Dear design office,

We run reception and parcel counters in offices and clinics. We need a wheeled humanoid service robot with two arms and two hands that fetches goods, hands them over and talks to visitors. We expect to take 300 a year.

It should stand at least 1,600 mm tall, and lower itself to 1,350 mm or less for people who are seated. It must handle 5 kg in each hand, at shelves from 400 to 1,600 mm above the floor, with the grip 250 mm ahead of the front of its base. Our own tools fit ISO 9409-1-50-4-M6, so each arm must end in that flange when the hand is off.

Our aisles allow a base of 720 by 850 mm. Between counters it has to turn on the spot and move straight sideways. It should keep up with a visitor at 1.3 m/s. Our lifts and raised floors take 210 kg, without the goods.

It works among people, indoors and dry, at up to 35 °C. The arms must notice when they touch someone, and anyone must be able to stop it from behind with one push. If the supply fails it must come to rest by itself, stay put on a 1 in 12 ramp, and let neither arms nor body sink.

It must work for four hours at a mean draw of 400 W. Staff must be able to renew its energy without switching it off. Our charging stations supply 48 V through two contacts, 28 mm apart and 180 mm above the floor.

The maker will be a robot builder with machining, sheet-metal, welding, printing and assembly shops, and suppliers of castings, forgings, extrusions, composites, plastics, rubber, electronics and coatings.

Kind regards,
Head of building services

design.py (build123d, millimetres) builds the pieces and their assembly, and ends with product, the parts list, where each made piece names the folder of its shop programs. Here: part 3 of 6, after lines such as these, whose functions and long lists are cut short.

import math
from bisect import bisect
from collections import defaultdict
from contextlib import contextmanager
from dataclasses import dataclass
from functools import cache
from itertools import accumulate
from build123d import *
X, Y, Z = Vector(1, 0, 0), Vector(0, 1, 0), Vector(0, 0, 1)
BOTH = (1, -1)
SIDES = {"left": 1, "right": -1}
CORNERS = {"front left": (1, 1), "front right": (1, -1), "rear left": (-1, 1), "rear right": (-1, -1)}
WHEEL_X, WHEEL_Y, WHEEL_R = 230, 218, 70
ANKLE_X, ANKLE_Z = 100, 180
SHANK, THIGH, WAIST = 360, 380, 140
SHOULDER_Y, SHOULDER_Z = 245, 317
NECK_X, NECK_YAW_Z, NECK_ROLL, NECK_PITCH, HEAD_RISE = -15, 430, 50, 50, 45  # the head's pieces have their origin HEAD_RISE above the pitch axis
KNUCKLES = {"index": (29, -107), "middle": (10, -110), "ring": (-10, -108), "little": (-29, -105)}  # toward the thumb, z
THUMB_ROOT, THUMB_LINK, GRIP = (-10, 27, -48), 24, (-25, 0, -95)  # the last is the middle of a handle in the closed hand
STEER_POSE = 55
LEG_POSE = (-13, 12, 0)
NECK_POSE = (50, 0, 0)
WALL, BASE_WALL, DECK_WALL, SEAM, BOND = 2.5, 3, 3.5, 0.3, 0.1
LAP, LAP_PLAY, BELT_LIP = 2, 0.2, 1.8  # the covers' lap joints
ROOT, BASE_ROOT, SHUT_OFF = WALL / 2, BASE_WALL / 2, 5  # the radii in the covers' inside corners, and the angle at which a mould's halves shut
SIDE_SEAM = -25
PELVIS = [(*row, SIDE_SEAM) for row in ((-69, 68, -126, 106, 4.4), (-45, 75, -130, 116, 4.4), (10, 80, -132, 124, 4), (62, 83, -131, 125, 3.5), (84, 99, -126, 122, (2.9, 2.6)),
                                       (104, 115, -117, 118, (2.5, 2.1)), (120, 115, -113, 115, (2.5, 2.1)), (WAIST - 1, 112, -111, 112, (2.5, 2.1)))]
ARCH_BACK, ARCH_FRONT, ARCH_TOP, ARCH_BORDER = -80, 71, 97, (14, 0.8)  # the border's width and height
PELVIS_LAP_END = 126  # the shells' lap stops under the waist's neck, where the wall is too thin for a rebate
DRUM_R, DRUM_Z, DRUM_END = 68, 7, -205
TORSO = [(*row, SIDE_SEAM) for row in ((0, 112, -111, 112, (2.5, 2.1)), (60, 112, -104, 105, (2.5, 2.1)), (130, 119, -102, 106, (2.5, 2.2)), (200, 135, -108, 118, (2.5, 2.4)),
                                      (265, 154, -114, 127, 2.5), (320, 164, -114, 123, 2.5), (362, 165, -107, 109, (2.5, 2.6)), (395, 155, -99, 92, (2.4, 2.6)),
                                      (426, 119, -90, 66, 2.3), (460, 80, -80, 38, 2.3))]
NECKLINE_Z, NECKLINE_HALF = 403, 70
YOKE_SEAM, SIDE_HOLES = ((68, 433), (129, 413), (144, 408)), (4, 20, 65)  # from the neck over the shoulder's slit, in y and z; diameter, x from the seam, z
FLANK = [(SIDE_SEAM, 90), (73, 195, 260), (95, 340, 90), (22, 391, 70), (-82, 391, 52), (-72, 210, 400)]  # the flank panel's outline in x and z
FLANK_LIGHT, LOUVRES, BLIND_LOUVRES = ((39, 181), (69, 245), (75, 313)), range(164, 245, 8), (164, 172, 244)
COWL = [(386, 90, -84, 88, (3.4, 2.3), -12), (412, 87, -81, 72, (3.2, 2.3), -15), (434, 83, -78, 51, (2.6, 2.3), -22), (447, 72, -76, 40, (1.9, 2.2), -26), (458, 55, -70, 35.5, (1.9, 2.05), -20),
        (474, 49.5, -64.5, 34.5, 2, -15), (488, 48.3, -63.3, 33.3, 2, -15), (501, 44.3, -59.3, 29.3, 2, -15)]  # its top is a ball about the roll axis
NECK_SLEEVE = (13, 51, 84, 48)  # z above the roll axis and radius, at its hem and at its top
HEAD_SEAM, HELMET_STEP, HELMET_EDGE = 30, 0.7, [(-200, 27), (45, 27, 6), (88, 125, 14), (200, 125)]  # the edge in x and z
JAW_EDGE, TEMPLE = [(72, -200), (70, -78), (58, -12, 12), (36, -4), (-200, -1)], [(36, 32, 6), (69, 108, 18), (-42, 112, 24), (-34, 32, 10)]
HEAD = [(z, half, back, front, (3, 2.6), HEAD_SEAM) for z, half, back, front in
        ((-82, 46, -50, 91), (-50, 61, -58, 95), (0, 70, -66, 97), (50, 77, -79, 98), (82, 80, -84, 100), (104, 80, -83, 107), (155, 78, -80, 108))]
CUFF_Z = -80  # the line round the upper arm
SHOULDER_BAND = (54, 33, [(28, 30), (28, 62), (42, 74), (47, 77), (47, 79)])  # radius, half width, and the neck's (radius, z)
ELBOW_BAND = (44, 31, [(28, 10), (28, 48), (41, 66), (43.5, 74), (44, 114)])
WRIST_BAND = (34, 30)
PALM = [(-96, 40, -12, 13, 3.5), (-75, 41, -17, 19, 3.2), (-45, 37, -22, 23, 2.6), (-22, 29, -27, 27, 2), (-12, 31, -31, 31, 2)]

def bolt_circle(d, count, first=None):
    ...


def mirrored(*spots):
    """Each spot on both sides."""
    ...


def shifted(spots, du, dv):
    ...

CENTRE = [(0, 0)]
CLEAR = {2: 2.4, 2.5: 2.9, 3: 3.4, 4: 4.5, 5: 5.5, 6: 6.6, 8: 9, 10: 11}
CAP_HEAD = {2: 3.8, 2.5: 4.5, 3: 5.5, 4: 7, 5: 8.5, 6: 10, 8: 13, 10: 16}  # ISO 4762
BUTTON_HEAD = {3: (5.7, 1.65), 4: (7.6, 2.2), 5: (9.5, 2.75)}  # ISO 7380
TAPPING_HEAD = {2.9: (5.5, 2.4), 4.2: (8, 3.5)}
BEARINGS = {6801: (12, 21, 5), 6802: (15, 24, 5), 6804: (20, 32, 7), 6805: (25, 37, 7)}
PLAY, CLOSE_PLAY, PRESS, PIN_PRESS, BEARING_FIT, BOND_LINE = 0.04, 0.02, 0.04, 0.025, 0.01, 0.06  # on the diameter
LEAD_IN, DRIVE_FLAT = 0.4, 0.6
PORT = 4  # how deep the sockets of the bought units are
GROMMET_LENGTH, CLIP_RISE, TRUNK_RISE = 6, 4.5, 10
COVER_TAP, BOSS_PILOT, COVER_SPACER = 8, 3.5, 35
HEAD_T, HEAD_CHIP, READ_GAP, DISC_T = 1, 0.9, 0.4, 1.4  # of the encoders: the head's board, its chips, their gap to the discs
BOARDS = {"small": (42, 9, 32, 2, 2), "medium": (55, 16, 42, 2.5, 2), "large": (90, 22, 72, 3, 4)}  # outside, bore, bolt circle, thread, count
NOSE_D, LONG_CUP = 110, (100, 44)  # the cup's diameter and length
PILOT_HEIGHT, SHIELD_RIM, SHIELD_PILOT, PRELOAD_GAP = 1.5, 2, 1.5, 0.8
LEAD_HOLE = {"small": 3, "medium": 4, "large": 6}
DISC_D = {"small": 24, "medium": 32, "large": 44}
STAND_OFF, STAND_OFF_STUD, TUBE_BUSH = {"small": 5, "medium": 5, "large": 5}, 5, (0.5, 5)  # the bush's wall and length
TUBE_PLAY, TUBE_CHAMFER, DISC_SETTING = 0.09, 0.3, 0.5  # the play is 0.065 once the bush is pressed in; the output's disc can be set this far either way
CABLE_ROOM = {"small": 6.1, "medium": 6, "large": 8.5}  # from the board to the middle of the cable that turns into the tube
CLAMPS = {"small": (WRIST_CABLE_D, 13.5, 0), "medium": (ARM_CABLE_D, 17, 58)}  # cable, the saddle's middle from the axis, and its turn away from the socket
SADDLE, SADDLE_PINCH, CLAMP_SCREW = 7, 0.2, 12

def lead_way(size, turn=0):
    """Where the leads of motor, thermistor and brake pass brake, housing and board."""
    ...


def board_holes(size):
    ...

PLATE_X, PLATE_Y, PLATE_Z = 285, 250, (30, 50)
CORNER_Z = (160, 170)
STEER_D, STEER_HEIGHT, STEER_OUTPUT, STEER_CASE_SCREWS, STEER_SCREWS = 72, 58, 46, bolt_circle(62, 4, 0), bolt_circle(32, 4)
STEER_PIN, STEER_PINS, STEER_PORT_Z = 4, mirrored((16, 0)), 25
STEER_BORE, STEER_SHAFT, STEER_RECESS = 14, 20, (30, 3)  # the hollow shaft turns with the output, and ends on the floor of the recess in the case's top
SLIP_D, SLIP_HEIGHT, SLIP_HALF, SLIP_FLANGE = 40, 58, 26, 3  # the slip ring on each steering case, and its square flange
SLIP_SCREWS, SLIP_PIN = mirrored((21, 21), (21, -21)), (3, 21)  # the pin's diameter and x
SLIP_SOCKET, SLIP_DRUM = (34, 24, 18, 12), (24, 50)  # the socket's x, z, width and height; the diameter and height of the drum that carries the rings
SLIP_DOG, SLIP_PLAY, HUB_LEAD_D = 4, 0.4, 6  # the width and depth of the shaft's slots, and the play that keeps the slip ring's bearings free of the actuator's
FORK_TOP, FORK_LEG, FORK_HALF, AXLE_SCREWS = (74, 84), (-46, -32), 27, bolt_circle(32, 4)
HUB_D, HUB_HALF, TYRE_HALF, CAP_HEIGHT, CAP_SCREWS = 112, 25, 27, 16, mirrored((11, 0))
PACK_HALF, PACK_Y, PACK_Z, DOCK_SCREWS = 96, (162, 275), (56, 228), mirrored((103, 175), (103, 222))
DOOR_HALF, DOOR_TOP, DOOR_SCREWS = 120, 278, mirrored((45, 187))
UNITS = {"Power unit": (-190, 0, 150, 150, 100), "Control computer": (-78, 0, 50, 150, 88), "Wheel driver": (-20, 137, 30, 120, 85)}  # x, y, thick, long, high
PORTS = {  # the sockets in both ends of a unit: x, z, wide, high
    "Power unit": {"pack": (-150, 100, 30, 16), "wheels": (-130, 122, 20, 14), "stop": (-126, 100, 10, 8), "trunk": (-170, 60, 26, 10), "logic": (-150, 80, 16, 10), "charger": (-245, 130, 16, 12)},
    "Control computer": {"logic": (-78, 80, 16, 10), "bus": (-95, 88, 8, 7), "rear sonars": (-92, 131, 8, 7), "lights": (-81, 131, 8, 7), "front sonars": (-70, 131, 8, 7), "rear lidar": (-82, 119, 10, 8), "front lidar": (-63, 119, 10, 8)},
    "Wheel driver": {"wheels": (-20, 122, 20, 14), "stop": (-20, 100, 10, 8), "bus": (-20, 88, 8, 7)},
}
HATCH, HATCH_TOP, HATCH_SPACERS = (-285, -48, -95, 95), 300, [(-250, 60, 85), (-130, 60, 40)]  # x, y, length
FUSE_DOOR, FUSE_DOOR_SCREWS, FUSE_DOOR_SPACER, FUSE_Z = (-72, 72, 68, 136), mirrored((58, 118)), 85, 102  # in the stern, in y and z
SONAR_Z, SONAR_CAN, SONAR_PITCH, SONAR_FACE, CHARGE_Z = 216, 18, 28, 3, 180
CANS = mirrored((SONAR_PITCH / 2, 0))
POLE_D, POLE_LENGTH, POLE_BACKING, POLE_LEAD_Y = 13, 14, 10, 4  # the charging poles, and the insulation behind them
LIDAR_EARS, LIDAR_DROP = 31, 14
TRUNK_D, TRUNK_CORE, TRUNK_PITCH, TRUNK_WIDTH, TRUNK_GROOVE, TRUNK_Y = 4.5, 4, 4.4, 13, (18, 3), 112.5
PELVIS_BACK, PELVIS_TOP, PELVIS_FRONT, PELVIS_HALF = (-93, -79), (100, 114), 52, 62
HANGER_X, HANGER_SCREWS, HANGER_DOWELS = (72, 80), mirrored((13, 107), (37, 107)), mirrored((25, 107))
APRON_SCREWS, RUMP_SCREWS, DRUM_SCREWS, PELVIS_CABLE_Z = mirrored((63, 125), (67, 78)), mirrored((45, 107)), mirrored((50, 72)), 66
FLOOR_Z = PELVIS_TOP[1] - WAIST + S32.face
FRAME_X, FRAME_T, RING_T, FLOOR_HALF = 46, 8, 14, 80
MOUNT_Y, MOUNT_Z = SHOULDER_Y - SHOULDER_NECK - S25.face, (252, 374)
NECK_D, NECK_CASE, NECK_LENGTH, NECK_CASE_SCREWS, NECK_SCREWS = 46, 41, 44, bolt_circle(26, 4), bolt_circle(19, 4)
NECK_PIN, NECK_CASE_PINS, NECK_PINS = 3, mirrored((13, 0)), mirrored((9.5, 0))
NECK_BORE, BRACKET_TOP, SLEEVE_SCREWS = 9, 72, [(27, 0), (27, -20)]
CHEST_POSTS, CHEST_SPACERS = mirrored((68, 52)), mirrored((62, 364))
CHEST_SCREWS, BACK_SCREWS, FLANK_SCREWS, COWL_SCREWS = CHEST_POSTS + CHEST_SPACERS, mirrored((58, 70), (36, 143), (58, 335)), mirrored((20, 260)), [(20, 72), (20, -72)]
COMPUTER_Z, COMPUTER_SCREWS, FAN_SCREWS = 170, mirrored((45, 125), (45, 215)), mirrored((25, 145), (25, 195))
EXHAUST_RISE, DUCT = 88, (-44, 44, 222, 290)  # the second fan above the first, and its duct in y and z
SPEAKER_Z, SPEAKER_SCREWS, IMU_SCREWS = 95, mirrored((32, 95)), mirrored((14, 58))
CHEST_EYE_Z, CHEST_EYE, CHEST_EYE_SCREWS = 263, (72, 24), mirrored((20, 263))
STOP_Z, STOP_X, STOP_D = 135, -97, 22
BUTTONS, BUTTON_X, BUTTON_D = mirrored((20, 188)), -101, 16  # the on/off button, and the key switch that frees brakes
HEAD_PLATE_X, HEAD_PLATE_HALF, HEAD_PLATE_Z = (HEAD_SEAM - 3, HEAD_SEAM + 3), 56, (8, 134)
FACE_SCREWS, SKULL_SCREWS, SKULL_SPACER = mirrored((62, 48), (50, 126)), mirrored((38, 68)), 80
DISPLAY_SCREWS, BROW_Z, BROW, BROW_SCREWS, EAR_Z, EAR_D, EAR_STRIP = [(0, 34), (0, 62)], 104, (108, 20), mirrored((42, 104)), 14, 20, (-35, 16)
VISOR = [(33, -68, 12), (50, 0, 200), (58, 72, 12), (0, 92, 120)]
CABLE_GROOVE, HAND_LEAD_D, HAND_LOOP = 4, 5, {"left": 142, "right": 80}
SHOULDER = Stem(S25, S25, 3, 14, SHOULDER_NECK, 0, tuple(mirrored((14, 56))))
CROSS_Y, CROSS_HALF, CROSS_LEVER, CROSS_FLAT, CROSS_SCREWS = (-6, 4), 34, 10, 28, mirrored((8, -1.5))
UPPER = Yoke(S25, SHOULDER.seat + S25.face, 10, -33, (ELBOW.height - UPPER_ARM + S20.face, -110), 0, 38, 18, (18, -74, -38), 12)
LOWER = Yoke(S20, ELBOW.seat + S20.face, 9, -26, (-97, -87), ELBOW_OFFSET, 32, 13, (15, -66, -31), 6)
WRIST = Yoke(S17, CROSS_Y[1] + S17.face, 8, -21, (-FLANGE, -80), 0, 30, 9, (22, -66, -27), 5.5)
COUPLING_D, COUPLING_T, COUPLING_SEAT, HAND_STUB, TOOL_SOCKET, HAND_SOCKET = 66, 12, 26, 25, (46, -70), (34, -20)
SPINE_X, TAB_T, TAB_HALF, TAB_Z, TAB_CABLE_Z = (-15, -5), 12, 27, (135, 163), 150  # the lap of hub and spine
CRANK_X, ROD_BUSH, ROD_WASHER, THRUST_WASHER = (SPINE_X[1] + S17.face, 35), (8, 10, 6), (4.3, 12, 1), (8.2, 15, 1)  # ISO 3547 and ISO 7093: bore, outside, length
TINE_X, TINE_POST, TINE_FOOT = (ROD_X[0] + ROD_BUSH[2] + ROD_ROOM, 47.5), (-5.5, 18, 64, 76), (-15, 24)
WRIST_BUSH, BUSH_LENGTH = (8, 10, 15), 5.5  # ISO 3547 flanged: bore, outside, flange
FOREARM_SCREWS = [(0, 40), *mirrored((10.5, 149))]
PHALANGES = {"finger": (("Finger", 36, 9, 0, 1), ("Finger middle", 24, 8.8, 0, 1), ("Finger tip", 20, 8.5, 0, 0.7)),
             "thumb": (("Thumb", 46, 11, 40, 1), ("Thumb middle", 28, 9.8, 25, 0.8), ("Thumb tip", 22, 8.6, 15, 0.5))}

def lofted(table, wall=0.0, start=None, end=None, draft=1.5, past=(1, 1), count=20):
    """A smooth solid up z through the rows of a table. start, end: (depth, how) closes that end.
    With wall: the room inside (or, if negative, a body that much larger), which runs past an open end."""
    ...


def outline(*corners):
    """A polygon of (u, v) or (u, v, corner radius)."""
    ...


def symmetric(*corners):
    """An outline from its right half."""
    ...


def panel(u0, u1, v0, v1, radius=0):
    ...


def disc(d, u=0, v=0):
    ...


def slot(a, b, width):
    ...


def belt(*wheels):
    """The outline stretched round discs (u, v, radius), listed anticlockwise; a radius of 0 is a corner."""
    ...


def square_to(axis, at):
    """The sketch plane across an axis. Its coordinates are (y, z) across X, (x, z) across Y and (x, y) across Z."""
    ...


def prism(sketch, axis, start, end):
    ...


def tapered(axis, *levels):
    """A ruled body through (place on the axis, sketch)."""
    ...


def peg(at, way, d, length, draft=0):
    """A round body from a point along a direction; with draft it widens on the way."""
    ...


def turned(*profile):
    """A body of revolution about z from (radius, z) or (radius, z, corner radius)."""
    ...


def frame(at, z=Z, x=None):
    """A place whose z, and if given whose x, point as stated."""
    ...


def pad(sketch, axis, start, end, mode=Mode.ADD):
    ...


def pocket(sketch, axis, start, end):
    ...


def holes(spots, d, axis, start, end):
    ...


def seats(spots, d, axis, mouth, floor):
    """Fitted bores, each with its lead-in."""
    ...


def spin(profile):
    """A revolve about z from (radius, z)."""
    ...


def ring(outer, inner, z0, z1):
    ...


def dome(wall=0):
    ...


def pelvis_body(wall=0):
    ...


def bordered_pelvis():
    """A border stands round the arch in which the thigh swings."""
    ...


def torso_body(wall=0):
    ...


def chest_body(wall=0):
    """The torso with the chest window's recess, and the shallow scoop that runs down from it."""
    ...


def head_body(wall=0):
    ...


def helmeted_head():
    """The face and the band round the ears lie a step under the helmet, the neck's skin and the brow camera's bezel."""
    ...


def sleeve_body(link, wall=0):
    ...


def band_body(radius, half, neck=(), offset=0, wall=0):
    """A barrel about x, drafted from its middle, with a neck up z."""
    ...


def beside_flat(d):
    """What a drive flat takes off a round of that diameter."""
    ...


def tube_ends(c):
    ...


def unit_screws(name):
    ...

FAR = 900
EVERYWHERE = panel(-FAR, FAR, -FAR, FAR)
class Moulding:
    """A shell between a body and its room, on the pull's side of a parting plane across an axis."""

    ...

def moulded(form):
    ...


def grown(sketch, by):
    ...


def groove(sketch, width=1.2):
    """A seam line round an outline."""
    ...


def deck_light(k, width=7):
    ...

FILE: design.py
def pelvis_shell_form(k):
    form = Moulding(bordered_pelvis() if k > 0 else pelvis_body(), pelvis_body(WALL), X, k, SIDE_SEAM + k * SEAM)
    form.lap(pelvis_body, k > 0, panel(-FAR, FAR, -FAR, PELVIS_LAP_END - k * LAP_PLAY))
    hem = PELVIS[0][0] + 4
    form.trims.append(prism(outline((-300, hem - 3), (ARCH_BACK, hem + 1), (ARCH_BACK, ARCH_TOP - 1, 14), (SIDE_SEAM, ARCH_TOP + 1), (ARCH_FRONT, ARCH_TOP - 2, 26), (ARCH_FRONT, hem + 1),
                                    (300, hem - 3), (300, -300), (-300, -300)), Y, -300, 300))
    if k > 0:
        form.posts(APRON_SCREWS, HANGER_X[1])
        form.bosses.append(tapered(X, (HANGER_X[1], panel(-10, 10, -22.6, -21.4)), (130, panel(-25, 25, -23.1, -20.9))))  # props the apron's hem on the hanger
    else:
        form.wells(RUMP_SCREWS, PELVIS_BACK[0], 4)
        for side in BOTH:  # room for the thigh at full pitch
            form.windows.append(tapered(X, *[(x, panel(side * y, side * 200, 93 - rise, 93 + rise / 3)) for x, y, rise in ((-48, 84, 3), (-135, 80, 99))]))
        form.windows.append(tapered(X, *[(x, belt((0, DRUM_Z, DRUM_R + gap), (-30 - gap, -90, 0), (30 + gap, -90, 0))) for x, gap in ((ARCH_BACK + 5, 0.3), (-250, 3.5))]))
    return form


@cache
def make_pelvis_shell(k):
    return moulded(pelvis_shell_form(k))


def drum_form():
    foot = PELVIS_BACK[0]

    def cup(wall):
        return frame((foot, 0, DRUM_Z), -X, -Z) * turned((0, -1 - wall), (DRUM_R - wall, -1 - wall), (DRUM_R - 4 - wall, foot - DRUM_END - wall, 23 - wall), (0, foot - DRUM_END - wall))

    ears = prism(belt((0, DRUM_Z, 40), *[(*spot, 7) for spot in DRUM_SCREWS]), X, foot + 0.5, foot - WALL)
    form = Moulding(cup(0).fuse(ears), cup(WALL), X, -1, foot)
    for spot in DRUM_SCREWS:
        form.window(disc(CLEAR[4], *spot), foot + 1)
    return form


@cache
def make_drum():
    return moulded(drum_form())


# ---------------------------------------------------------------- torso and head
def eye(sizes, z, gap=0):
    long, high = sizes
    return slot(((high - long) / 2, z), ((long - high) / 2, z), high + 2 * gap)


def torso_shell_form(k):
    skin = chest_body if k > 0 else torso_body
    form = Moulding(skin(), skin(WALL), X, k, SIDE_SEAM + k * SEAM)
    form.lap(torso_body, k > 0)
    opening = outline(*[(x * 1.008, z + (z - 270) * 0.005, *radius) for x, z, *radius in FLANK])
    form.openings += [prism(opening, Y, side * 70, side * 300) for side in BOTH]
    if k > 0:
        top = TORSO[-1][0] + 20
        form.windows.append(tapered(X, *[(x, symmetric((42 + gap, NECKLINE_Z - gap, 36), (NECKLINE_HALF + 10 + gap, top))) for x, gap in ((SIDE_SEAM - 5, -2), (200, 2))]))
        form.window(eye(CHEST_EYE, CHEST_EYE_Z, 0.5), 100)
        form.posts(CHEST_POSTS, FRAME_X + FRAME_T)
        form.posts(CHEST_SPACERS, FRAME_X + FRAME_T + COVER_SPACER)
        for neck, slit, edge in zip(*map(mirrored, YOKE_SEAM)):
            form.windows.append(prism(slot(neck, edge, 1.2) + slot(slit, edge, 2.6), X, SIDE_SEAM - 5, 200).cut(torso_body(0.8)))
    else:
        form.wells(BACK_SCREWS, -FRAME_X - FRAME_T, 4)
        form.bosses.append(peg((STOP_X + WALL, 0, STOP_Z), -X, 42, 30, 10))
        form.windows.append(peg((STOP_X, 0, STOP_Z), -X, 38, 60, 10))
        form.window(disc(STOP_D + 0.4, 0, STOP_Z), STOP_X + 5)
        for spot in BUTTONS:
            form.bosses.append(peg((BUTTON_X + WALL, *spot), -X, 27, 15, 10))
            form.windows.append(peg((BUTTON_X, *spot), -X, 23, 30, 10))
            form.window(disc(BUTTON_D + 0.4, *spot), BUTTON_X + 5)
        mouth = -FRAME_X - FRAME_T - 0.5  # the exhaust fan's duct and its outlet
        outside, inside = (tapered(X, (mouth, grown(panel(*DUCT, 4), near)), (-125, grown(panel(*DUCT, 4), far))) for near, far in ((1.9, 2.6), (0.8, 0.1)))
        form.bosses.append(outside.cut(inside))
        form.root = ROOT
        for z in range(DUCT[2] + 6, DUCT[3] - 5, 7):
            form.window(slot((-40, z), (40, z), 4), -95)
    return form


@cache
def make_torso_shell(k):
    d, x, z = SIDE_HOLES
    with BuildPart() as part:
        add(moulded(torso_shell_form(k)), clean=False)
        add(prism(disc(d, SIDE_SEAM + k * x, z), Y, -FAR, FAR), clean=False, mode=Mode.SUBTRACT)
    return part.part


def bowed_slot(points, width):
    with BuildSketch() as sketch:
        with BuildLine(mode=Mode.PRIVATE):
            bow = ThreePointArc(*points)
        SlotArc(bow, width)
    return sketch.sketch


def flank_light(k, gap=0):
    return tapered(Y, *[(k * y, bowed_slot(FLANK_LIGHT, width + 2 * gap)) for y, width in ((101, 8.4), (171, 10.1))])


def flank_form(side):
    k = SIDES[side]
    radius, reach = SHOULDER_BAND[2][-1]
    mouth = Vector(0, k * (SHOULDER_Y - reach - 2 * SEAM), SHOULDER_Z)
    form = Moulding(torso_body().fuse(peg(mouth, Y * -k, 2 * radius + 1, 28, 1)), torso_body(WALL), Y, k, k * 75, outline(*FLANK))
    form.windows.append(peg(mouth - Y * k * 30, Y * k, 2 * (radius - WALL), 80, 0.8))
    form.windows.append(flank_light(k, SEAM / 2))
    for z in LOUVRES:  # air inlet
        front = 14 + (z - LOUVRES[0]) / 2
        louvre = prism(bowed_slot(((-36, z + 8), (front / 2 - 12, z), (front, z + 5)), 2 if z in BLIND_LOUVRES else 3), Y, k * 100, k * 200)
        form.windows.append(louvre.cut(torso_body(0.8)) if z in BLIND_LOUVRES else louvre)
    form.wells(FLANK_SCREWS, k * MOUNT_Y)
    return form


@cache
def make_flank(side):
    return moulded(flank_form(side))


def flank_light_form(side):
    form = Moulding(torso_body(), torso_body(WALL), Y, SIDES[side], SIDES[side] * 100)
    form.within = flank_light(SIDES[side])
    return form


@cache
def make_flank_light(side):
    return moulded(flank_light_form(side))


def cowl_form():
    form = Moulding(lofted(COWL, draft=0), lofted(COWL, 2, draft=0), Z, 1, COWL[0][0])
    form.wells(COWL_SCREWS, COWL[0][0])
    return form


@cache
def make_neck_cowl():
    return moulded(cowl_form())


def neck_sleeve_form():
    # The neck's skin is parted at the jaw, so that this half rolls with the head over the cowl's ball
    hem, wide, top, narrow = NECK_SLEEVE

    def cup(wall):
        return turned((0, hem - 1 - wall), (wide - wall, hem - 1 - wall), (narrow - wall, top - wall, 14 - wall), (0, top - wall))

    form = Moulding(cup(0), cup(2), Z, 1, hem)
    form.wells(SLEEVE_SCREWS, BRACKET_TOP)
    form.windows.append(tapered(Z, *[(z, panel(-33 - gap, 33 + gap, 20 - gap, 44 + gap, 4)) for z, gap in ((top - 12, 0), (top + 1, 5))]))  # the head arm swings here
    return form


@cache
def make_neck_sleeve():
    return moulded(neck_sleeve_form())


def head_shell_form(k):
    form = Moulding(helmeted_head(), head_body(WALL), X, k, HEAD_SEAM + k * SEAM)
    form.lap(head_body, k > 0, panel(-FAR, FAR, HELMET_EDGE[0][1] + 3 + k * LAP_PLAY, FAR))
    form.trims += [prism(disc(EAR_D + 1, HEAD_SEAM, EAR_Z), Y, side * 58, side * 200) for side in BOTH]
    jaw, chin = -52, HEAD[0][0] + 3
    if k > 0:
        form.trims.append(prism(outline((0, jaw + 28), (60, chin + 0.5), (300, chin - 4), (300, -300), (0, -300)), Y, -200, 200))
        form.window(grown(symmetric(*VISOR), BOND), 62)
        form.window(eye(BROW, BROW_Z, 0.5), 70)
        form.posts(FACE_SCREWS, HEAD_PLATE_X[1] + COVER_SPACER)
    else:
        form.windows.append(prism(outline((HEAD_SEAM + 5, jaw - 3), (-30, -20, 60), (-300, 10), (-300, -300), (HEAD_SEAM + 5, -300)), Y, -200, 200))
        form.wells(SKULL_SCREWS, HEAD_PLATE_X[0] - SKULL_SPACER, 4)
    return form


@cache
def make_head_shell(k):
    return moulded(head_shell_form(k))


def visor_form():
    return Moulding(head_body(HELMET_STEP), head_body(WALL), X, 1, 55, symmetric(*VISOR))


@cache
def make_visor():
    return moulded(visor_form())


def temple_form(side):
    return Moulding(head_body(-1.5), head_body(-0.1), Y, SIDES[side], SIDES[side] * 45, outline(*TEMPLE))


@cache
def make_temple_panel(side):
    return moulded(temple_form(side))


# ---------------------------------------------------------------- arms
def clamp_feet(size):
    return bolt_circle(BOARDS[size][2], 2, CLAMPS[size][2])


def clamp_form(size):
    """A bridge on the drive board's screws. Its saddle pinches the cable between tube and plug, and keeps it off the sleeve that turns past; z = 0 is the cable's middle."""
    (d, y, _), m, rise = CLAMPS[size], BOARDS[size][3], CABLE_ROOM[size]
    top, half, feet = d / 2 + 1.2, d / 2 + 1.6, clamp_feet(size)

    def block(long, z0, z1, grown=0):
        return tapered(Z, *[(z, panel(-half - g, half + g, y - long / 2 - g, y + long / 2 + g)) for z, g in ((z0, grown), (z1, grown - 0.1))])

    bars = [tapered(Z, *[(z, slot(foot, (math.copysign(half - 0.2, foot[0]), y), wide)) for z, wide in ((0, 2.4), (top, 2.2))]) for foot in feet]
    bosses = [peg((*foot, 0), Z, CAP_HEAD[m] + 2.8, top, -1) for foot in feet]
    under = [block(2.8, 0, -0.3 * d, -0.1), *[peg((*foot, 0), -Z, m + 3, rise, -1) for foot in feet]]
    channel = prism(disc(d), Y, y - SADDLE / 2 - 1, y + SADDLE / 2 + 1).cut(prism(disc(2 * d), Y, y - 1.4, y + 1.4))
    form = Moulding(block(SADDLE, 0, top).fuse(*bars, *bosses, *under), Compound(channel.solids()), Z, 1, 0)
    form.lip = Compound(under)
    form.windows.append(prism(slot((0, SADDLE_PINCH), (0, 2 * d), d), Y, y - 1.5, y + 1.5))
    for foot in feet:
        form.windows += [peg((*foot, CLAMP_SCREW - STAND_OFF[size] - rise), Z, CAP_HEAD[m] + 0.5, top + 1, 1), peg((*foot, -rise), Z, m + 0.3, rise + top, 0.5)]
    return form


@cache
def make_cable_clamp(size):
    return moulded(clamp_form(size))


def stem_cover_form(stem, k):
    band = SHOULDER_BAND if stem is SHOULDER else ELBOW_BAND
    form = Moulding(band_body(*band, stem.offset), band_body(*band, stem.offset, WALL), X, k, k * SEAM)
    form.lap(lambda wall: band_body(*band, stem.offset, wall), k > 0)
    form.wells(stem.cover_screws, stem.seat if k > 0 else stem.seat - stem.thick)
    return form


@cache
def make_stem_cover(stem, k):
    return moulded(stem_cover_form(stem, k))


def sleeve_form(link, k):
    """A half of the cover over a yoke. Its cheek caps the barrel of the link before; the throat lets that link's neck swing."""
    y, band, throat = {"upper": (UPPER, SHOULDER_BAND, [(-90, -57), (90, -57)]),
                       "elbow": (LOWER, ELBOW_BAND, [(-90, -60), (-8, -60), (32, -33), (90, -33)]),
                       "wrist": (WRIST, WRIST_BAND, [(-90, -53), (90, -53)])}[link]
    form = Moulding(sleeve_body(link), sleeve_body(link, WALL), X, k, k * SEAM)
    form.trims.append(tapered(X, *[(k * x, outline(*shifted(throat, 0, rise), (90, 200), (-90, 200))) for x, rise in ((-LAP - 1, -0.3), (band[1] * 0.5, 2), (band[1] * 0.85, 8), (band[1] + 1, 18))]))
    form.trims.append(peg(X * -k * (LAP + 1), X * k, 2 * band[0] + 5.1, band[1] + LAP + 2, -1))
    for tongue, over in [(k > 0, EVERYWHERE)] if link == "elbow" else [(side > 0, panel(side, side * FAR, -FAR, FAR)) for side in BOTH]:  # like halves have one edge of each kind
        form.lap(lambda wall: sleeve_body(link, wall), tongue, over)
    form.wells(y.cover_screws, k * y.flat, twin=link != "upper")  # arm covers are halves, screwed from outside
    form.root = ROOT
    if link == "upper":
        form.webs(-58.5, -26, 26)
        form.windows.append(prism(disc(200), Z, CUFF_Z - 0.5, CUFF_Z + 0.5).cut(sleeve_body(link, 0.4)))
    if link == "wrist":
        form.window(disc(7, 0, -70), k * 20)  # the hand's lead
    return form


@cache
def make_sleeve(link, k=1):
    return moulded(sleeve_form(link, k))


def forearm_cover_form(k):
    form = Moulding(sleeve_body("forearm"), sleeve_body("forearm", WALL), X, k, k * SEAM)
    form.trims.append(prism(symmetric((TINE_X[0] + 0.5, -200), (TINE_X[0] + 0.5, 58, 28), (0, 64)), Y, -200, 200))
    form.lap(lambda wall: sleeve_body("forearm", wall), k > 0)
    form.webs(66, -26, 25)
    form.wells(FOREARM_SCREWS[:1], k * TINE_X[1])
    form.wells(FOREARM_SCREWS[1:], SPINE_X[1] + TAB_T if k > 0 else SPINE_X[0])
    return form


@cache
def make_forearm_cover(k):
    return moulded(forearm_cover_form(k))


def cross_cover_form():
    radius, half = WRIST_BAND
    form = Moulding(prism(disc(2 * radius), Y, -half, half), prism(disc(2 * radius - 4), Y, -half - 1, half + 1), Z, 1, 15)
    form.wells(CROSS_SCREWS, CROSS_FLAT)
    form.windows.append(prism(disc(2 * radius + 2) - disc(2 * radius - 1), Y, 7.5, 8.5))  # seam line
    return form


@cache
def make_cross_cover():
    return moulded(cross_cover_form())


# ================================================================ bought pieces
def hex_socket(m, top, depth):
    pocket(outline(*bolt_circle(m * 0.85, 6)), Z, top, top - depth)


@cache
def make_cap_screw(m, length):
    with BuildPart() as part:
        spin([(0, -length), (m / 2, -length), (m / 2, 0), (CAP_HEAD[m] / 2, 0), (CAP_HEAD[m] / 2, m), (0, m)])
        hex_socket(m, m, m * 0.55)
    return part.part


@cache
def make_button_screw(m, length):
    d, high = BUTTON_HEAD[m]
    with BuildPart() as part:
        spin([(0, -length), (m / 2, -length), (m / 2, 0), (d / 2, 0), (d / 2, high * 0.25), (d * 0.22, high), (0, high)])
        hex_socket(m * 0.8, high, high * 0.6)
    return part.part

@cache
def make_sunk_screw(m, length):
    with BuildPart() as part:
        spin([(0, -length), (m / 2, -length), (m / 2, -0.62 * m), (1.12 * m, 0), (0, 0)])
        hex_socket(m * 0.8, 0, m * 0.44)
    return part.part


@cache
def make_tapping_screw(m, length):
    d, high = TAPPING_HEAD[m]
    with BuildPart() as part:
        spin([(0, -length), (m / 10, -length), (m / 2, 0.8 * m - length), (m / 2, 0), (d / 2, 0), (d / 2, high * 0.58), (d * 0.33, high), (0, high)])
        hex_socket(m * 0.8, high, high * 0.54)
    return part.part


@cache
def make_dowel(d, length):
    with BuildPart() as part:
        pad(disc(d), Z, 0, length)
        chamfer(part.edges().filter_by(GeomType.CIRCLE), d / 10)
    return part.part


@cache
def make_rod_bush():
    bore, outside, length = ROD_BUSH
    with BuildPart() as part:
        ring(outside + PIN_PRESS, bore, 0, length)
    return part.part


@cache
def make_washer(bore, outside, thick):
    with BuildPart() as part:
        ring(outside, bore, 0, thick)
    return part.part


@cache
def make_spacer(length, stud, stud_length, m):
    """A hexagon spacer, tapped at the foot, with a stud on top."""
    with BuildPart() as part:
        pad(outline(*bolt_circle(m + 4.2, 6)), Z, 0, length)
        pad(disc(stud), Z, length, length + stud_length)
        holes(CENTRE, m, Z, 0, 14)
    return part.part


@cache
def make_bearing(number, which):
    bore, outside, width = BEARINGS[number]
    land = round(bore + 0.32 * (outside - bore), 1)
    with BuildPart() as part:
        ring(*((land, bore) if which == "inner" else (outside, land + 0.1)), 0, width)
        with Locations((0, 0, width / 2)):
            Torus((bore + outside) / 4, (outside - bore) / 7 + 0.05 * (which == "inner"), mode=Mode.SUBTRACT if which == "inner" else Mode.ADD)
    return part.part


@cache
def make_wrist_bush():
    bore, outside, flange = WRIST_BUSH
    with BuildPart() as part:
        ring(flange, bore, -1, 0)
        ring(outside + PIN_PRESS, bore, 0, BUSH_LENGTH - 1)
    return part.part


@cache
def make_grommet(hole):
    with BuildPart() as part:
        ring(hole + 0.1, hole - 1.6, 0, GROMMET_LENGTH)
    return part.part


@cache
def make_cable_clip(wide):
    """It stands on z = 0, and the cable, or the trunk's three side by side, runs along x."""
    half, rise, d = (8.5, TRUNK_RISE, TRUNK_D) if wide == TRUNK_WIDTH else (3.4, CLIP_RISE, wide)
    with BuildPart() as part:
        pad(panel(-half, half, 0, rise + d * 0.4), X, -3, 3)
        pocket(slot(*mirrored(((wide - d) / 2, rise)), d) if wide > d else disc(d, 0, rise), X, -3, 3)
    return part.part


# ---------------------------------------------------------------- in the cartridges
@cache
def make_preload_washer(race):
    r, thick = race / 2 - 1.1, round(race / 80, 1)
    rise = (PRELOAD_GAP + 0.1 - thick) / 2
    with BuildPart() as part:
        for start in range(0, 360, 60):
            loft([Rot(0, 0, a) * Pos(r, 0, rise * (1 - math.cos(math.radians(3 * a)))) * (Plane.XZ * panel(-1, 1, 0, thick).face()) for a in range(start, start + 61, 10)])
    return part.part


@cache
def make_tube_bush(d):
    with BuildPart() as part:
        ring(d + 2 * TUBE_BUSH[0] + PIN_PRESS, d + TUBE_PLAY, 0, TUBE_BUSH[1])
    return part.part


@cache
def make_stand_off(size):
    """Its stud points down z, like a screw's shank."""
    m, length = BOARDS[size][3], STAND_OFF[size]
    with BuildPart() as part:
        pad(outline(*bolt_circle(2.2 * m, 6)), Z, 0, length)
        pad(disc(m), Z, -STAND_OFF_STUD, 0)
        holes(CENTRE, m, Z, length, 1)
    return part.part


def roller_z(c):
    """The middle of the crossed-roller race, and its half diagonal."""
    return c.seal_z - c.gear_length * 0.3, round(c.gear_d / 30, 1)


def race_radius(c):
    return c.output_d / 2 - 1


def cup_radius(c):
    return LONG_CUP[0] / 2 if c.nose else race_radius(c)


@cache
def make_gear_ring(c):
    """Circular spline and the outer race of the crossed-roller bearing."""
    (z, v), r, cup, recess = roller_z(c), race_radius(c) + 0.05, cup_radius(c) + 0.05, c.stator[0] / 2 + 1
    nose, step = ([(NOSE_D / 2, c.front), (NOSE_D / 2, c.seal_z)], c.flange + LONG_CUP[1] + 1) if c.nose else ([], z - v - 1)
    with BuildPart() as part:
        spin([(recess, c.flange), (c.gear_d / 2, c.flange), (c.gear_d / 2, c.front), *nose, (r + 2, c.seal_z), (r + 2, c.seal_z - 3), (r, c.seal_z - 3), (r, z + v), (r + v, z), (r, z - v),
              (r, step), (cup + 1, step), (cup + 1, c.wave_z[1]), (cup, c.wave_z[1]), (cup, c.flange + SHIELD_PILOT), (recess, c.flange + SHIELD_PILOT)])
        holes(c.ring_spots, CLEAR[c.ring_screws[1]], Z, c.flange, c.front)
    return part.part


def output_face(c):
    spin([(c.tube[0] / 2 - 1, c.face), (c.pilot / 2, c.face), (c.pilot / 2, c.face + PILOT_HEIGHT - LEAD_IN), (c.pilot / 2 - LEAD_IN, c.face + PILOT_HEIGHT), (c.tube[0] / 2 - 1, c.face + PILOT_HEIGHT)])
    holes(c.output_spots(), c.output_screws[1], Z, c.face, c.disc_z)


@cache
def make_gear_output(c):
    """Flexspline cup, rollers and inner race."""
    (z, v), r, cup, bore = roller_z(c), race_radius(c), cup_radius(c), (c.tube[0] + BOND_LINE) / 2
    top = [(r, c.disc_z - 0.5), (c.pilot / 2, c.disc_z - 0.5), (c.pilot / 2, c.disc_z)] if c.sensor else [(r, c.face), (c.tube[0] / 2 - 1, c.face), (c.tube[0] / 2 - 1, c.disc_z)]
    end = c.flange + LONG_CUP[1]
    floor, step = (end - 4, [(cup, end), (r, end)]) if c.nose else (min(z - v, c.disc_z - 8), [])
    with BuildPart() as part:
        spin([(bore, floor), (cup - 0.6, floor), (cup - 0.6, c.wave_z[0]), (cup, c.wave_z[0]), *step, (r, z - v), (r + v, z), (r, z + v), *top, (bore, c.disc_z)])
        if not c.sensor:
            output_face(c)
    return part.part


@cache
def make_torque_sensor(c):
    """A spoked disc: its hub is on the gear's output, its rim carries the link."""
    inner, outer = c.pilot / 2 + 0.5, (c.output_screws[0] - c.output_screws[1]) / 2 - 1.5
    with BuildPart() as part:
        ring(c.output_d, c.tube[0] - 2, c.disc_z, c.face)
        holes(bolt_circle(inner + outer, 8), outer - inner, Z, c.disc_z, c.face)
        output_face(c)
    return part.part


def flatted_bore(d):
    return disc(d + CLOSE_PLAY) - beside_flat(d + BOND_LINE)


@cache
def make_wave_generator(c):
    with BuildPart() as part:
        pad(disc(2 * cup_radius(c) - 1.3), Z, *c.wave_z)
        pocket(flatted_bore(c.journal + BEARING_FIT), Z, *c.wave_z)
    return part.part


@cache
def make_output_seal(c):
    with BuildPart() as part:
        ring(2 * race_radius(c) + 4.1, 2 * race_radius(c), c.seal_z - 3, c.seal_z - 0.5)
    return part.part


@cache
def make_stator(c):
    (outside, bore, _), (z0, z1) = c.stator, c.stator_z
    with BuildPart() as part:
        ring(outside, bore, z0, z1)
        holes(bolt_circle((outside + bore) / 2, 12), (outside - bore) / 5, Z, z0, z1)
    return part.part


@cache
def make_rotor(c):
    with BuildPart() as part:
        ring(c.stator[1] - 1, c.hub + BOND_LINE, c.stator_z[0] + 2, c.stator_z[1] - 2)
        if c.nest:
            holes(CENTRE, c.race + 8, Z, c.stator_z[1], c.stator_z[1] - 2 - c.nest)
    return part.part


@cache
def make_brake(c):
    """Magnet body and sprung armature, round the friction disc. Its foot shuts the rear bearing in, which so takes the wave generator's thrust both ways."""
    (z0, z1), r, inner, slot_r = c.brake_z, c.stator[0] / 2 - 0.6, c.race / 2 + 0.5, BOARDS[c.board][2] / 2 - 2.5
    with BuildPart() as part:
        spin([(c.abutment, z0), (r, z0), (r, z1), (inner, z1), (inner, z1 - 1.4), (slot_r, z1 - 1.4), (slot_r, z1 - 3.6), (inner, z1 - 3.6), (inner, z0 + 2.5), (c.abutment, z0 + 2.5)])
        holes(c.brake_spots, *c.brake_taps)
        holes([lead_way(c.board)], LEAD_HOLE[c.board], Z, z0, z1)
    return part.part


@cache
def make_brake_disc(c):
    z0, z1 = c.brake_z
    with BuildPart() as part:
        pad(disc(BOARDS[c.board][2] - 5.6), Z, z1 - 3.5, z1 - 1.5)
        pad(disc(c.hub + 5), Z, z0 + 3, z1)
        pocket(flatted_bore(c.hub), Z, z0, z1)
    return part.part


@cache
def make_motor_encoder(c):
    """Its hub is the collar behind the rear bearing's inner ring."""
    with BuildPart() as part:
        ring(DISC_D[c.board], c.journal + BOND_LINE, c.motor_disc_z, c.motor_disc_z + DISC_T)
        ring(c.hub, c.journal + BOND_LINE, c.motor_disc_z, c.brake_z[0] - c.width)
    return part.part


@cache
def make_encoder_head(size):
    """A ring with a two-track read chip on each face, between the motor's disc and the output's."""
    outside, bore, _, m, _ = BOARDS[size]
    with BuildPart() as part:
        ring(outside, bore + 2, -HEAD_T, 0)
        pad(panel(-2.5, 2.5, DISC_D[size] / 2 - 5, DISC_D[size] / 2), Z, -HEAD_T - HEAD_CHIP, HEAD_CHIP)
        holes(board_holes(size), m + 0.1, Z, -HEAD_T, 0)
        holes([lead_way(size)], LEAD_HOLE[size], Z, -HEAD_T, 0)
    return part.part


@cache
def make_output_encoder(c):
    """Its hub caps the tube with a rounded mouth for the cable, over which the drive board lifts off.
    It has no stop on the tube: it is bonded with a feeler of the read gap between disc and head."""
    (d, wall), end, face, mouth = c.tube, tube_ends(c)[0] - DISC_SETTING, c.output_disc_z, c.parts_z - 0.5
    with BuildPart() as part:
        spin([((d + BOND_LINE) / 2, end), ((d + BOND_LINE) / 2, c.rear + 0.8), (d / 2 + 1, c.rear + 0.8), (d / 2 + 1, face), (DISC_D[c.board] / 2, face), (DISC_D[c.board] / 2, face - DISC_T),
              (d / 2, face - DISC_T), (d / 2, mouth), (d / 2 - wall, mouth, 0.9 * wall), (d / 2 - wall, end)])
    return part.part


# ---------------------------------------------------------------- wheels and neck
def ports(sockets, axis, face, inward=None):
    """Sockets (u, v, wide, high) in a bought unit's face; one corner of each is its key."""
    for u, v, wide, high in sockets:
        u0, u1, v0, v1 = u - wide / 2, u + wide / 2, v - high / 2, v + high / 2
        pocket(outline((u0, v0), (u1, v0), (u1, v1 - 1.5), (u1 - 1.5, v1), (u0, v1)), axis, face, face + math.copysign(PORT, inward or -face))


@cache
def make_steering_case():
    with BuildPart() as part:
        ring(STEER_D, STEER_SHAFT + 1, 0, STEER_HEIGHT)
        holes(CENTRE, STEER_OUTPUT + 0.1, Z, 0, 20)
        holes(STEER_CASE_SCREWS, 4, Z, 0, 12)
        seats(CENTRE, STEER_RECESS[0], Z, STEER_HEIGHT, STEER_HEIGHT - STEER_RECESS[1])
        seats(mirrored((SLIP_PIN[1], 0)), SLIP_PIN[0] + SLIP_PLAY, Z, STEER_HEIGHT, STEER_HEIGHT - STEER_RECESS[1])
        holes(SLIP_SCREWS, 3, Z, STEER_HEIGHT, STEER_HEIGHT - 8)
        for k in BOTH:
            ports([(0, STEER_PORT_Z, 14, 8)], X, k * STEER_D / 2)
    return part.part


@cache
def make_steering_output():
    case = CORNER_Z[1] - WHEEL_R - FORK_TOP[1]
    end = case + STEER_HEIGHT - STEER_RECESS[1]
    with BuildPart() as part:
        ring(STEER_OUTPUT, STEER_BORE, 0, case + 19.95)
        ring(STEER_SHAFT, STEER_BORE, 0, end)
        pocket(panel(-STEER_SHAFT, STEER_SHAFT, -SLIP_DOG / 2, SLIP_DOG / 2), Z, end, end - SLIP_DOG)  # drives the slip ring
        chamfer(part.faces().group_by(Axis.Z)[-1].edges(), LEAD_IN)
        holes(STEER_SCREWS, 5, Z, 0, 12)
        for spot in STEER_PINS:
            pad(disc(STEER_PIN, *spot), Z, -4, 0)
    return part.part


@cache
def make_slip_ring_stator():
    """The housing with the brushes. Its spigot centres it on the steering case, and its pin turns the socket toward the wheel driver."""
    (x, z, wide, high), (drum, top), spigot = SLIP_SOCKET, SLIP_DRUM, STEER_RECESS[1] - 0.5
    with BuildPart() as part:
        pad(disc(STEER_RECESS[0] - SLIP_PLAY / 2), Z, -spigot, 0)
        pad(disc(SLIP_PIN[0], SLIP_PIN[1], 0), Z, -spigot, 0)
        chamfer(part.edges().group_by(Axis.Z)[0], LEAD_IN)
        pad(panel(-SLIP_HALF, SLIP_HALF, -SLIP_HALF, SLIP_HALF, 5), Z, 0, SLIP_FLANGE)
        pad(disc(SLIP_D), Z, SLIP_FLANGE, SLIP_HEIGHT)
        pad(panel(-wide / 2 - 2, wide / 2 + 2, z - high / 2 - 2, z + high / 2 + 2, 2), X, 0, x)
        holes(CENTRE, STEER_SHAFT + 0.1, Z, -spigot, SLIP_FLANGE)
        holes(CENTRE, drum + 0.1, Z, SLIP_FLANGE - 0.05, top + 0.05)
        holes(SLIP_SCREWS, CLEAR[3], Z, 0, SLIP_FLANGE)
        ports([(0, z, wide, high)], X, x)
    return part.part


@cache
def make_slip_ring_rotor():
    """The drum with the rings. Two dogs on its stem lie in the slots of the steering's hollow shaft, and its lead leaves through the stem."""
    (drum, top), shaft_end, dog = SLIP_DRUM, -STEER_RECESS[1], (SLIP_DOG - SLIP_PLAY) / 2
    tip = shaft_end - 2 * SLIP_DOG
    with BuildPart() as part:
        pad(disc(STEER_BORE - SLIP_PLAY), Z, tip, 0)
        chamfer(part.edges().group_by(Axis.Z)[0], LEAD_IN)
        pad(panel(-STEER_SHAFT / 2 + 1, STEER_SHAFT / 2 - 1, -dog, dog), Z, shaft_end - SLIP_DOG + SLIP_PLAY, 0)
        pad(disc(STEER_SHAFT), Z, shaft_end + 1, SLIP_FLANGE)
        pad(disc(drum), Z, SLIP_FLANGE, top)
        holes(CENTRE, HUB_LEAD_D + 1, Z, tip, 0)
    return part.part


@cache
def make_hub_stator():
    with BuildPart() as part:
        ring(44, 10, FORK_LEG[1], -HUB_HALF + 5)
        ring(HUB_D - 16, 10, -HUB_HALF + 5, HUB_HALF - 9)
        holes(AXLE_SCREWS, 5, Z, FORK_LEG[1], FORK_LEG[1] + 12)
    return part.part


@cache
def make_hub_rotor():
    with BuildPart() as part:
        pad(disc(HUB_D), Z, -HUB_HALF, HUB_HALF)
        holes(CENTRE, HUB_D - 15, Z, -HUB_HALF + 4.95, HUB_HALF - 8.95)
        holes(CENTRE, 44.1, Z, -HUB_HALF, 0)
        holes(CAP_SCREWS, 3, Z, HUB_HALF, HUB_HALF - 7.5)
    return part.part


@cache
def make_tyre():
    with BuildPart() as part:
        spin([(HUB_D / 2, -TYRE_HALF), (WHEEL_R, -TYRE_HALF, 11), (WHEEL_R, TYRE_HALF, 11), (HUB_D / 2, TYRE_HALF)])
    return part.part


@cache
def make_neck_case():
    with BuildPart() as part:
        ring(NECK_D, 8, 0, NECK_CASE)
        holes(CENTRE, 28.1, Z, NECK_CASE, NECK_CASE - 10.05)
        holes(NECK_CASE_SCREWS, 3, Z, 0, 8)
        for spot in NECK_CASE_PINS:
            pad(disc(NECK_PIN, *spot), Z, -3, 0)
    return part.part


@cache
def make_neck_output():
    with BuildPart() as part:
        ring(28, 8, NECK_CASE - 10 - NECK_LENGTH, 0)
        holes(NECK_SCREWS, 3, Z, 0, -8)
        for spot in NECK_PINS:
            pad(disc(NECK_PIN, *spot), Z, 0, 3)
    return part.part


# ---------------------------------------------------------------- supply, computers and sensors
@cache
def make_battery_dock():
    """Rails, latch and blind connector of one pack."""
    floor, wall = PLATE_Z[1], PACK_HALF + 13
    with BuildPart() as part:
        pad(panel(-wall, wall, PACK_Y[0] - 8, PLATE_Y), Z, floor, floor + 22)
        pad(panel(-60, 60, PACK_Y[0] - 8, PACK_Y[0]), Z, floor, 150)
        pocket(panel(-PACK_HALF - 0.2, PACK_HALF + 0.2, PACK_Z[0], 200), Y, PACK_Y[0], PLATE_Y)
        pocket(panel(-PACK_HALF - 2.2, PACK_HALF + 2.2, PACK_Z[0], PACK_Z[0] + 6.2), Y, PACK_Y[0], PLATE_Y)
        holes(DOCK_SCREWS, 6, Z, floor, floor + 14)
    return part.part


@cache
def make_battery_pack():
    with BuildPart() as part:
        pad(panel(-PACK_HALF, PACK_HALF, *PACK_Z, 4), Y, *PACK_Y)
        pad(panel(-PACK_HALF - 2, PACK_HALF + 2, PACK_Z[0], PACK_Z[0] + 6), Y, PACK_Y[0], PLATE_Y)
        pad(panel(-38, 38, 209, 215, 2), Y, PACK_Y[1], PACK_Y[1] + 26)  # the latch's release, in the roof of the door's grip
        holes(DOOR_SCREWS, 4, Y, PACK_Y[1], PACK_Y[1] - 10)
    return part.part


def power_unit_taps():
    """For the spacers of the service hatch in its lid, and of the fuse door in its back."""
    middle, _, thick, _, high = UNITS["Power unit"]
    return [([(x - middle, k * y) for x, y, _ in HATCH_SPACERS for k in BOTH], 4, Z, high, high - 8), (shifted(FUSE_DOOR_SCREWS, 0, -PLATE_Z[1]), 4, X, -thick / 2, 8 - thick / 2)]


@cache
def make_unit(name):
    x, _, thick, long, high = UNITS[name]
    with BuildPart() as part:
        pad(panel(-thick / 2, thick / 2, -long / 2, long / 2, 3), Z, 0, high)
        pad(panel(-12, 12, -long / 2 - 14, long / 2 + 14, 3), Z, 0, 3)
        holes(unit_screws(name), CLEAR[5], Z, 0, 3)
        for k in BOTH:
            ports([(u - x, z - PLATE_Z[1], *size) for u, z, *size in PORTS[name].values()], Y, k * long / 2)
        if name == "Power unit":
            back, z = -thick / 2, FUSE_Z - PLATE_Z[1]
            pad(panel(-48, 4, z - 22, z + 22, 3), X, back, back - 30)  # fuses
            pad(disc(36, 29, z), X, back, back - 30)  # main isolator
            pad(slot((29, z - 14), (29, z + 14), 8), X, back - 30, back - 44)
            for spots, *tap in power_unit_taps():
                holes(spots, *tap)
        else:
            ports([(0, y, 12, 20) for y in ((-45, -15, 15, 45) if name == "Wheel driver" else (0,))], Z, high)  # to the wheels, or for service
    return part.part


@cache
def make_lidar():
    with BuildPart() as part:
        spin([(0, -34), (26, -34), (26, -4), (23, -4), (23, 23, 22), (0, 23)])
        pad(slot((-LIDAR_EARS, 0), (LIDAR_EARS, 0), 10), Z, -LIDAR_DROP - 2, -LIDAR_DROP)
        holes(mirrored((LIDAR_EARS, 0)), CLEAR[3], Z, -LIDAR_DROP - 2, -LIDAR_DROP)
        ports([(0, 0, 12, 10)], Z, -34)
    return part.part


def skirt_insert(long, bow, deep):
    """A bezel, bowed to the skirt, on two round cans."""
    pad(disc(2 * bow + 3, 0, 0.15 - bow) - disc(2 * bow, 0, 0.15 - bow), Y, -30, 30)
    pad(panel(-long / 2, long / 2, -21, 21, 17), Z, -5, 5, Mode.INTERSECT)
    for spot in CANS:
        pad(disc(SONAR_CAN - SEAM, *spot), Z, -deep, 2)


@cache
def make_sonar():
    with BuildPart() as part:
        skirt_insert(70, 560, 14)
        pocket(panel(-32.5, 32.5, -18.5, 18.5, 14.5), Z, 0.6, 2)  # the moat inside the rim
        extrude(square_to(Z, 0.3) * panel(-29.5, 29.5, -16.5, 16.5, 13.5).face(), SONAR_FACE - 0.3, taper=20)
        for spot in CANS:
            pocket(groove(disc(SONAR_CAN - 3, *spot)), Z, SONAR_FACE - 1, SONAR_FACE)
    return part.part


@cache
def make_charging_contacts():
    """The insulating carrier: each pole lies in a can of its own, whose closed end bears on the stern beam."""
    with BuildPart() as part:
        skirt_insert(56, 5000, POLE_LENGTH + POLE_BACKING)
        holes(CANS, POLE_D, Z, 2, -POLE_LENGTH)
        holes(shifted(CANS, 0, POLE_LEAD_Y), 4.4, Z, 0, -POLE_LENGTH - POLE_BACKING)
    return part.part


@cache
def make_charging_pole():
    with BuildPart() as part:
        pad(disc(POLE_D), Z, -POLE_LENGTH, 1)
    return part.part


@cache
def make_deck_strip(side):
    return moulded(Moulding(dome(BASE_WALL + BOND), dome(BASE_WALL + 1.6), Z, 1, 320, deck_light(SIDES[side], 5)))


@cache
def make_flank_strip(side):
    return moulded(Moulding(torso_body(WALL + BOND), torso_body(WALL + 1.6), Y, SIDES[side], SIDES[side] * 100, bowed_slot(FLANK_LIGHT, 5)))


@cache
def make_ear_strip(side):
    return moulded(Moulding(head_body(-0.8), head_body(HELMET_STEP - BOND), Y, SIDES[side], SIDES[side] * 30, slot(*[(x, EAR_Z) for x in EAR_STRIP], 4)))


@cache
def make_computer():
    with BuildPart() as part:
        pad(panel(-55, 55, COMPUTER_Z - 55, COMPUTER_Z + 55, 5), X, -FRAME_X, 26)
        for y in range(-42, 43, 12):
            pocket(panel(y - 3, y + 3, COMPUTER_Z - 60, COMPUTER_Z + 60), X, 26, 0)  # fins
        holes(COMPUTER_SCREWS, 4, X, -FRAME_X, 10 - FRAME_X)
        ports([(-20, 45, 24, 8), (-20, -45, 24, 8), (NECK_X, 0, 18, 8), (-10, 18, 10, 6), (-20, -20, 10, 6)], Z, COMPUTER_Z + 55)  # arms, neck, chest camera, exhaust fan
        ports([(-15, 0, 12, 26), (-34, 24, 10, 20)], Z, COMPUTER_Z - 55, 1)  # trunk, buttons
        for k in BOTH:
            ports([(-10, 185, 6, 10), (-10, 125, 8, 6), (-20, 195, 6, 10)], Y, k * 55)  # fan, speaker or inertial sensor, light strip
    return part.part


@cache
def make_fan():
    with BuildPart() as part:
        pad(panel(-30, 30, COMPUTER_Z - 30, COMPUTER_Z + 30, 4), X, FRAME_X - 15, FRAME_X)
        holes(shifted(bolt_circle(33, 11) + bolt_circle(50, 17), 0, COMPUTER_Z), 7.5, X, FRAME_X - 15, FRAME_X)
        holes(FAN_SCREWS, 4, X, FRAME_X - 15, FRAME_X)
    return part.part


@cache
def make_speaker():
    foot = FRAME_X + FRAME_T
    with BuildPart() as part:
        pad(panel(-38, 38, SPEAKER_Z - 24, SPEAKER_Z + 24, 8), X, foot, foot + 24)
        holes([(0, SPEAKER_Z)], 40, X, foot + 20, foot + 24)
        holes(SPEAKER_SCREWS, 4, X, foot, foot + 10)
    return part.part


@cache
def make_inertial_sensor():
    foot, y = FLOOR_Z + RING_T, IMU_SCREWS[0][1]
    with BuildPart() as part:
        pad(panel(-19, 19, y - 10, y + 10, 3), Z, foot, foot + WALL)
        pad(panel(-10, 10, y - 10, y + 10), Z, foot, foot + 10)
        holes(IMU_SCREWS, CLEAR[3], Z, foot, foot + WALL)
    return part.part


@cache
def make_chest_camera():
    foot = FRAME_X + FRAME_T
    with BuildPart() as part:
        pad(eye(CHEST_EYE, CHEST_EYE_Z), X, foot, 119)
        holes(CHEST_EYE_SCREWS, 4, X, foot, foot + 10)
        ports([(72, 10, 10, 6)], Z, CHEST_EYE_Z + CHEST_EYE[1] / 2)
    return part.part


@cache
def make_stop_button():
    with BuildPart() as part:
        spin([(0, -32), (10, -32), (10, -12), (STOP_D / 2, -12), (STOP_D / 2, 0), (14, 0), (14, 6), (9, 6), (9, 14), (16, 14), (16, 25, 6), (0, 25)])
    return part.part


@cache
def make_push_button():
    with BuildPart() as part:
        spin([(0, -24), (7, -24), (7, -12), (BUTTON_D / 2, -12), (BUTTON_D / 2, 0), (9.5, 0), (9.5, 1.5), (6, 1.5), (6, 3, 1), (0, 3)])
    return part.part


@cache
def make_key_switch():
    with BuildPart() as part:
        spin([(0, -24), (7, -24), (7, -12), (BUTTON_D / 2, -12), (BUTTON_D / 2, 0), (9.5, 0), (9.5, 4), (8, 6), (5.5, 6), (5.5, 7), (0, 7)])
        pocket(panel(-3.5, 3.5, -0.8, 0.8), Z, 7, -8)
    return part.part


@cache
def make_panel_nut(d):
    with BuildPart() as part:
        pad(outline(*bolt_circle(d + 8, 8)), Z, 0, 5)
        holes(CENTRE, d, Z, 0, 5)
    return part.part


@cache
def make_brow_camera():
    foot = HEAD_PLATE_X[1]
    with BuildPart() as part:
        pad(eye(BROW, BROW_Z), X, foot, 120)
        pad(disc(330, -58, 0), Z, 0, 200, Mode.INTERSECT)
        holes([(y, BROW_Z) for y in (-38, 0, 38)], 11, X, 100, 120)  # lenses
        holes(BROW_SCREWS, 4, X, foot, foot + 10)
        ports([(52, 0, 8, 18), (70, 0, 6, 10), (44, 36, 6, 8), (44, -36, 6, 8)], Z, BROW_Z - BROW[1] / 2, 1)  # neck, display, fisheyes
    return part.part


@cache
def make_display():
    foot = HEAD_PLATE_X[1]
    with BuildPart() as part:
        pad(panel(-40, 40, -12, 68, 8), X, 76, 83)
        pad(slot(*DISPLAY_SCREWS, 12), X, foot, 76)
        holes(DISPLAY_SCREWS, 4, X, foot, foot + 10)
    return part.part


@cache
def make_fisheye():
    with BuildPart() as part:
        spin([(0, -5), (1.5, -5), (1.5, 0), (EAR_D / 2, 0), (EAR_D / 2, 16), (7, 16), (7, 21, 4.5), (0, 21)])
    return part.part


# ---------------------------------------------------------------- hands
def hand_back(side):
    k = SIDES[side]
    return prism(outline((-k * 25, -14, 2), (k * 25, -14, 2), (k * 20, -38, 25), (k * 29, -80, 9), (-k * 25, -80, 9), (-k * 18, -38, 25)), X, 0, 50)


@cache
def make_palm(side):
    k, (x, y, z) = SIDES[side], THUMB_ROOT
    with BuildPart() as part:
        add(lofted(PALM, draft=0))
        pad(disc(HAND_STUB - PLAY), Z, -COUPLING_T, 2)
        pad(disc(9, 0, HAND_SOCKET[1]), Y, 20, HAND_SOCKET[0])
        for i in BOTH:
            holes([(0, -COUPLING_T / 2)], 4, Y, i * HAND_STUB / 2, i * 4)
        pocket(panel(-50, x + 10, -k * (y - 10), -k * 70), Z, z - 8.1, z + 8.1)
        pad(disc(5, x, -k * y), Z, z - 10, z + 10)
        for v, w in KNUCKLES.values():
            pad(slot((0, w), (0, w + 20), 12), Y, -k * v - 2.4, -k * v + 2.4)
            pad(disc(4, 0, w), Y, -k * v - 7, -k * v + 7)
    return part.part


def on_palm(within, thick):
    with BuildPart() as part:
        add(lofted(PALM, -thick, draft=0, past=(0, 0)))
        add(within, mode=Mode.INTERSECT)
        add(lofted(PALM, -0.08, draft=0, past=(0, 0)), mode=Mode.SUBTRACT)
    return part.part


@cache
def make_hand_back(side):
    return on_palm(hand_back(side), 1.6)


@cache
def make_hand_light():
    return on_palm(prism(slot((-17, -83), (17, -83), 4), X, 0, 50), 1.6)


@cache
def make_tool_socket():
    with BuildPart() as part:
        pad(disc(7 - BOND), Z, -10, 0)
        holes(CENTRE, HAND_LEAD_D, Z, 0, -PORT)
    return part.part


@cache
def make_phalanx(digit, i):
    """One bone down z from its joint: forked at the root and, but for the tip, with a tongue and pin for the next."""
    (_, length, r, _, _), *onward = PHALANGES[digit][i:]
    end = onward[0][2] + 0.7 - length if onward else -length
    with BuildPart() as part:
        spin([(0, end), (r - 0.4, end, 2.5) if onward else (r - 2, end, r - 2.5), (r, r, r - 1), (0, r)])
        if onward:
            pad(slot((0, -length), (0, end - 2), 12), Y, -2.4, 2.4)
            pad(disc(4, 0, -length), Y, -7, 7)
        pocket(panel(-12, 12, -8, 12), Y, -2.5, 2.5)
        holes(CENTRE, 4.1, Y, -12, 12)
    return part.part


@cache
def make_thumb_root():
    with BuildPart() as part:
        pad(disc(16), Z, -8, 8)
        pad(slot((-9, 0), (-THUMB_LINK, 0), 12), X, -2.4, 2.4)
        pad(disc(4, -THUMB_LINK, 0), X, -9, 9)
        holes(CENTRE, 5.1, Z, -8, 8)
    return part.part


# ================================================================ axes
@dataclass(frozen=True)
class Hinge:
    on: str
    moves: str
    at: tuple
    axis: Vector
    limits: tuple
    pose: float

# Each range is the axis's own. The controller narrows it where other links are in the way: the knee folds right up only with the ankle laid back,
# an arm stops short of trunk and head, and the wrist has not both its ranges in full at once
# The leg's ranges also reach past the wheels. The safety computer keeps the centre of mass, load included, within 150 of the base's middle
# and the base to 1 m/s2, which moves it 55 more: the wheels stand at 230 and 218
AXES = {
    "ankle": Hinge("base", "shank", (ANKLE_X, 0, ANKLE_Z), Y, (-62, 0), LEG_POSE[0]),
    "knee": Hinge("shank", "thigh", (0, 0, SHANK), Y, (0, 152), LEG_POSE[1]),
    "waist pitch": Hinge("thigh", "hip", (0, 0, THIGH), Y, (-110, 90), LEG_POSE[2]),
    "waist roll": Hinge("hip", "pelvis", (0, 0, 0), X, (-25, 25), 0),
    "waist yaw": Hinge("pelvis", "torso", (0, 0, WAIST), Z, (-174, 174), 0),
    "neck yaw": Hinge("torso", "lower neck", (NECK_X, 0, NECK_YAW_Z), Z, (-90, 90), NECK_POSE[0]),
    "neck roll": Hinge("lower neck", "upper neck", (0, 0, NECK_ROLL), X, (-20, 20), NECK_POSE[1]),
    "neck pitch": Hinge("upper neck", "head", (0, 0, NECK_PITCH), Y, (-30, 30), NECK_POSE[2]),
}
for corner, (i, k) in CORNERS.items():
    AXES[f"{corner} steering"] = Hinge("base", f"{corner} fork", (i * WHEEL_X, k * WHEEL_Y, WHEEL_R), Z, (-170, 170), STEER_POSE)
    AXES[f"{corner} drive"] = Hinge(f"{corner} fork", f"{corner} wheel", (0, 0, 0), Y, (), 0)
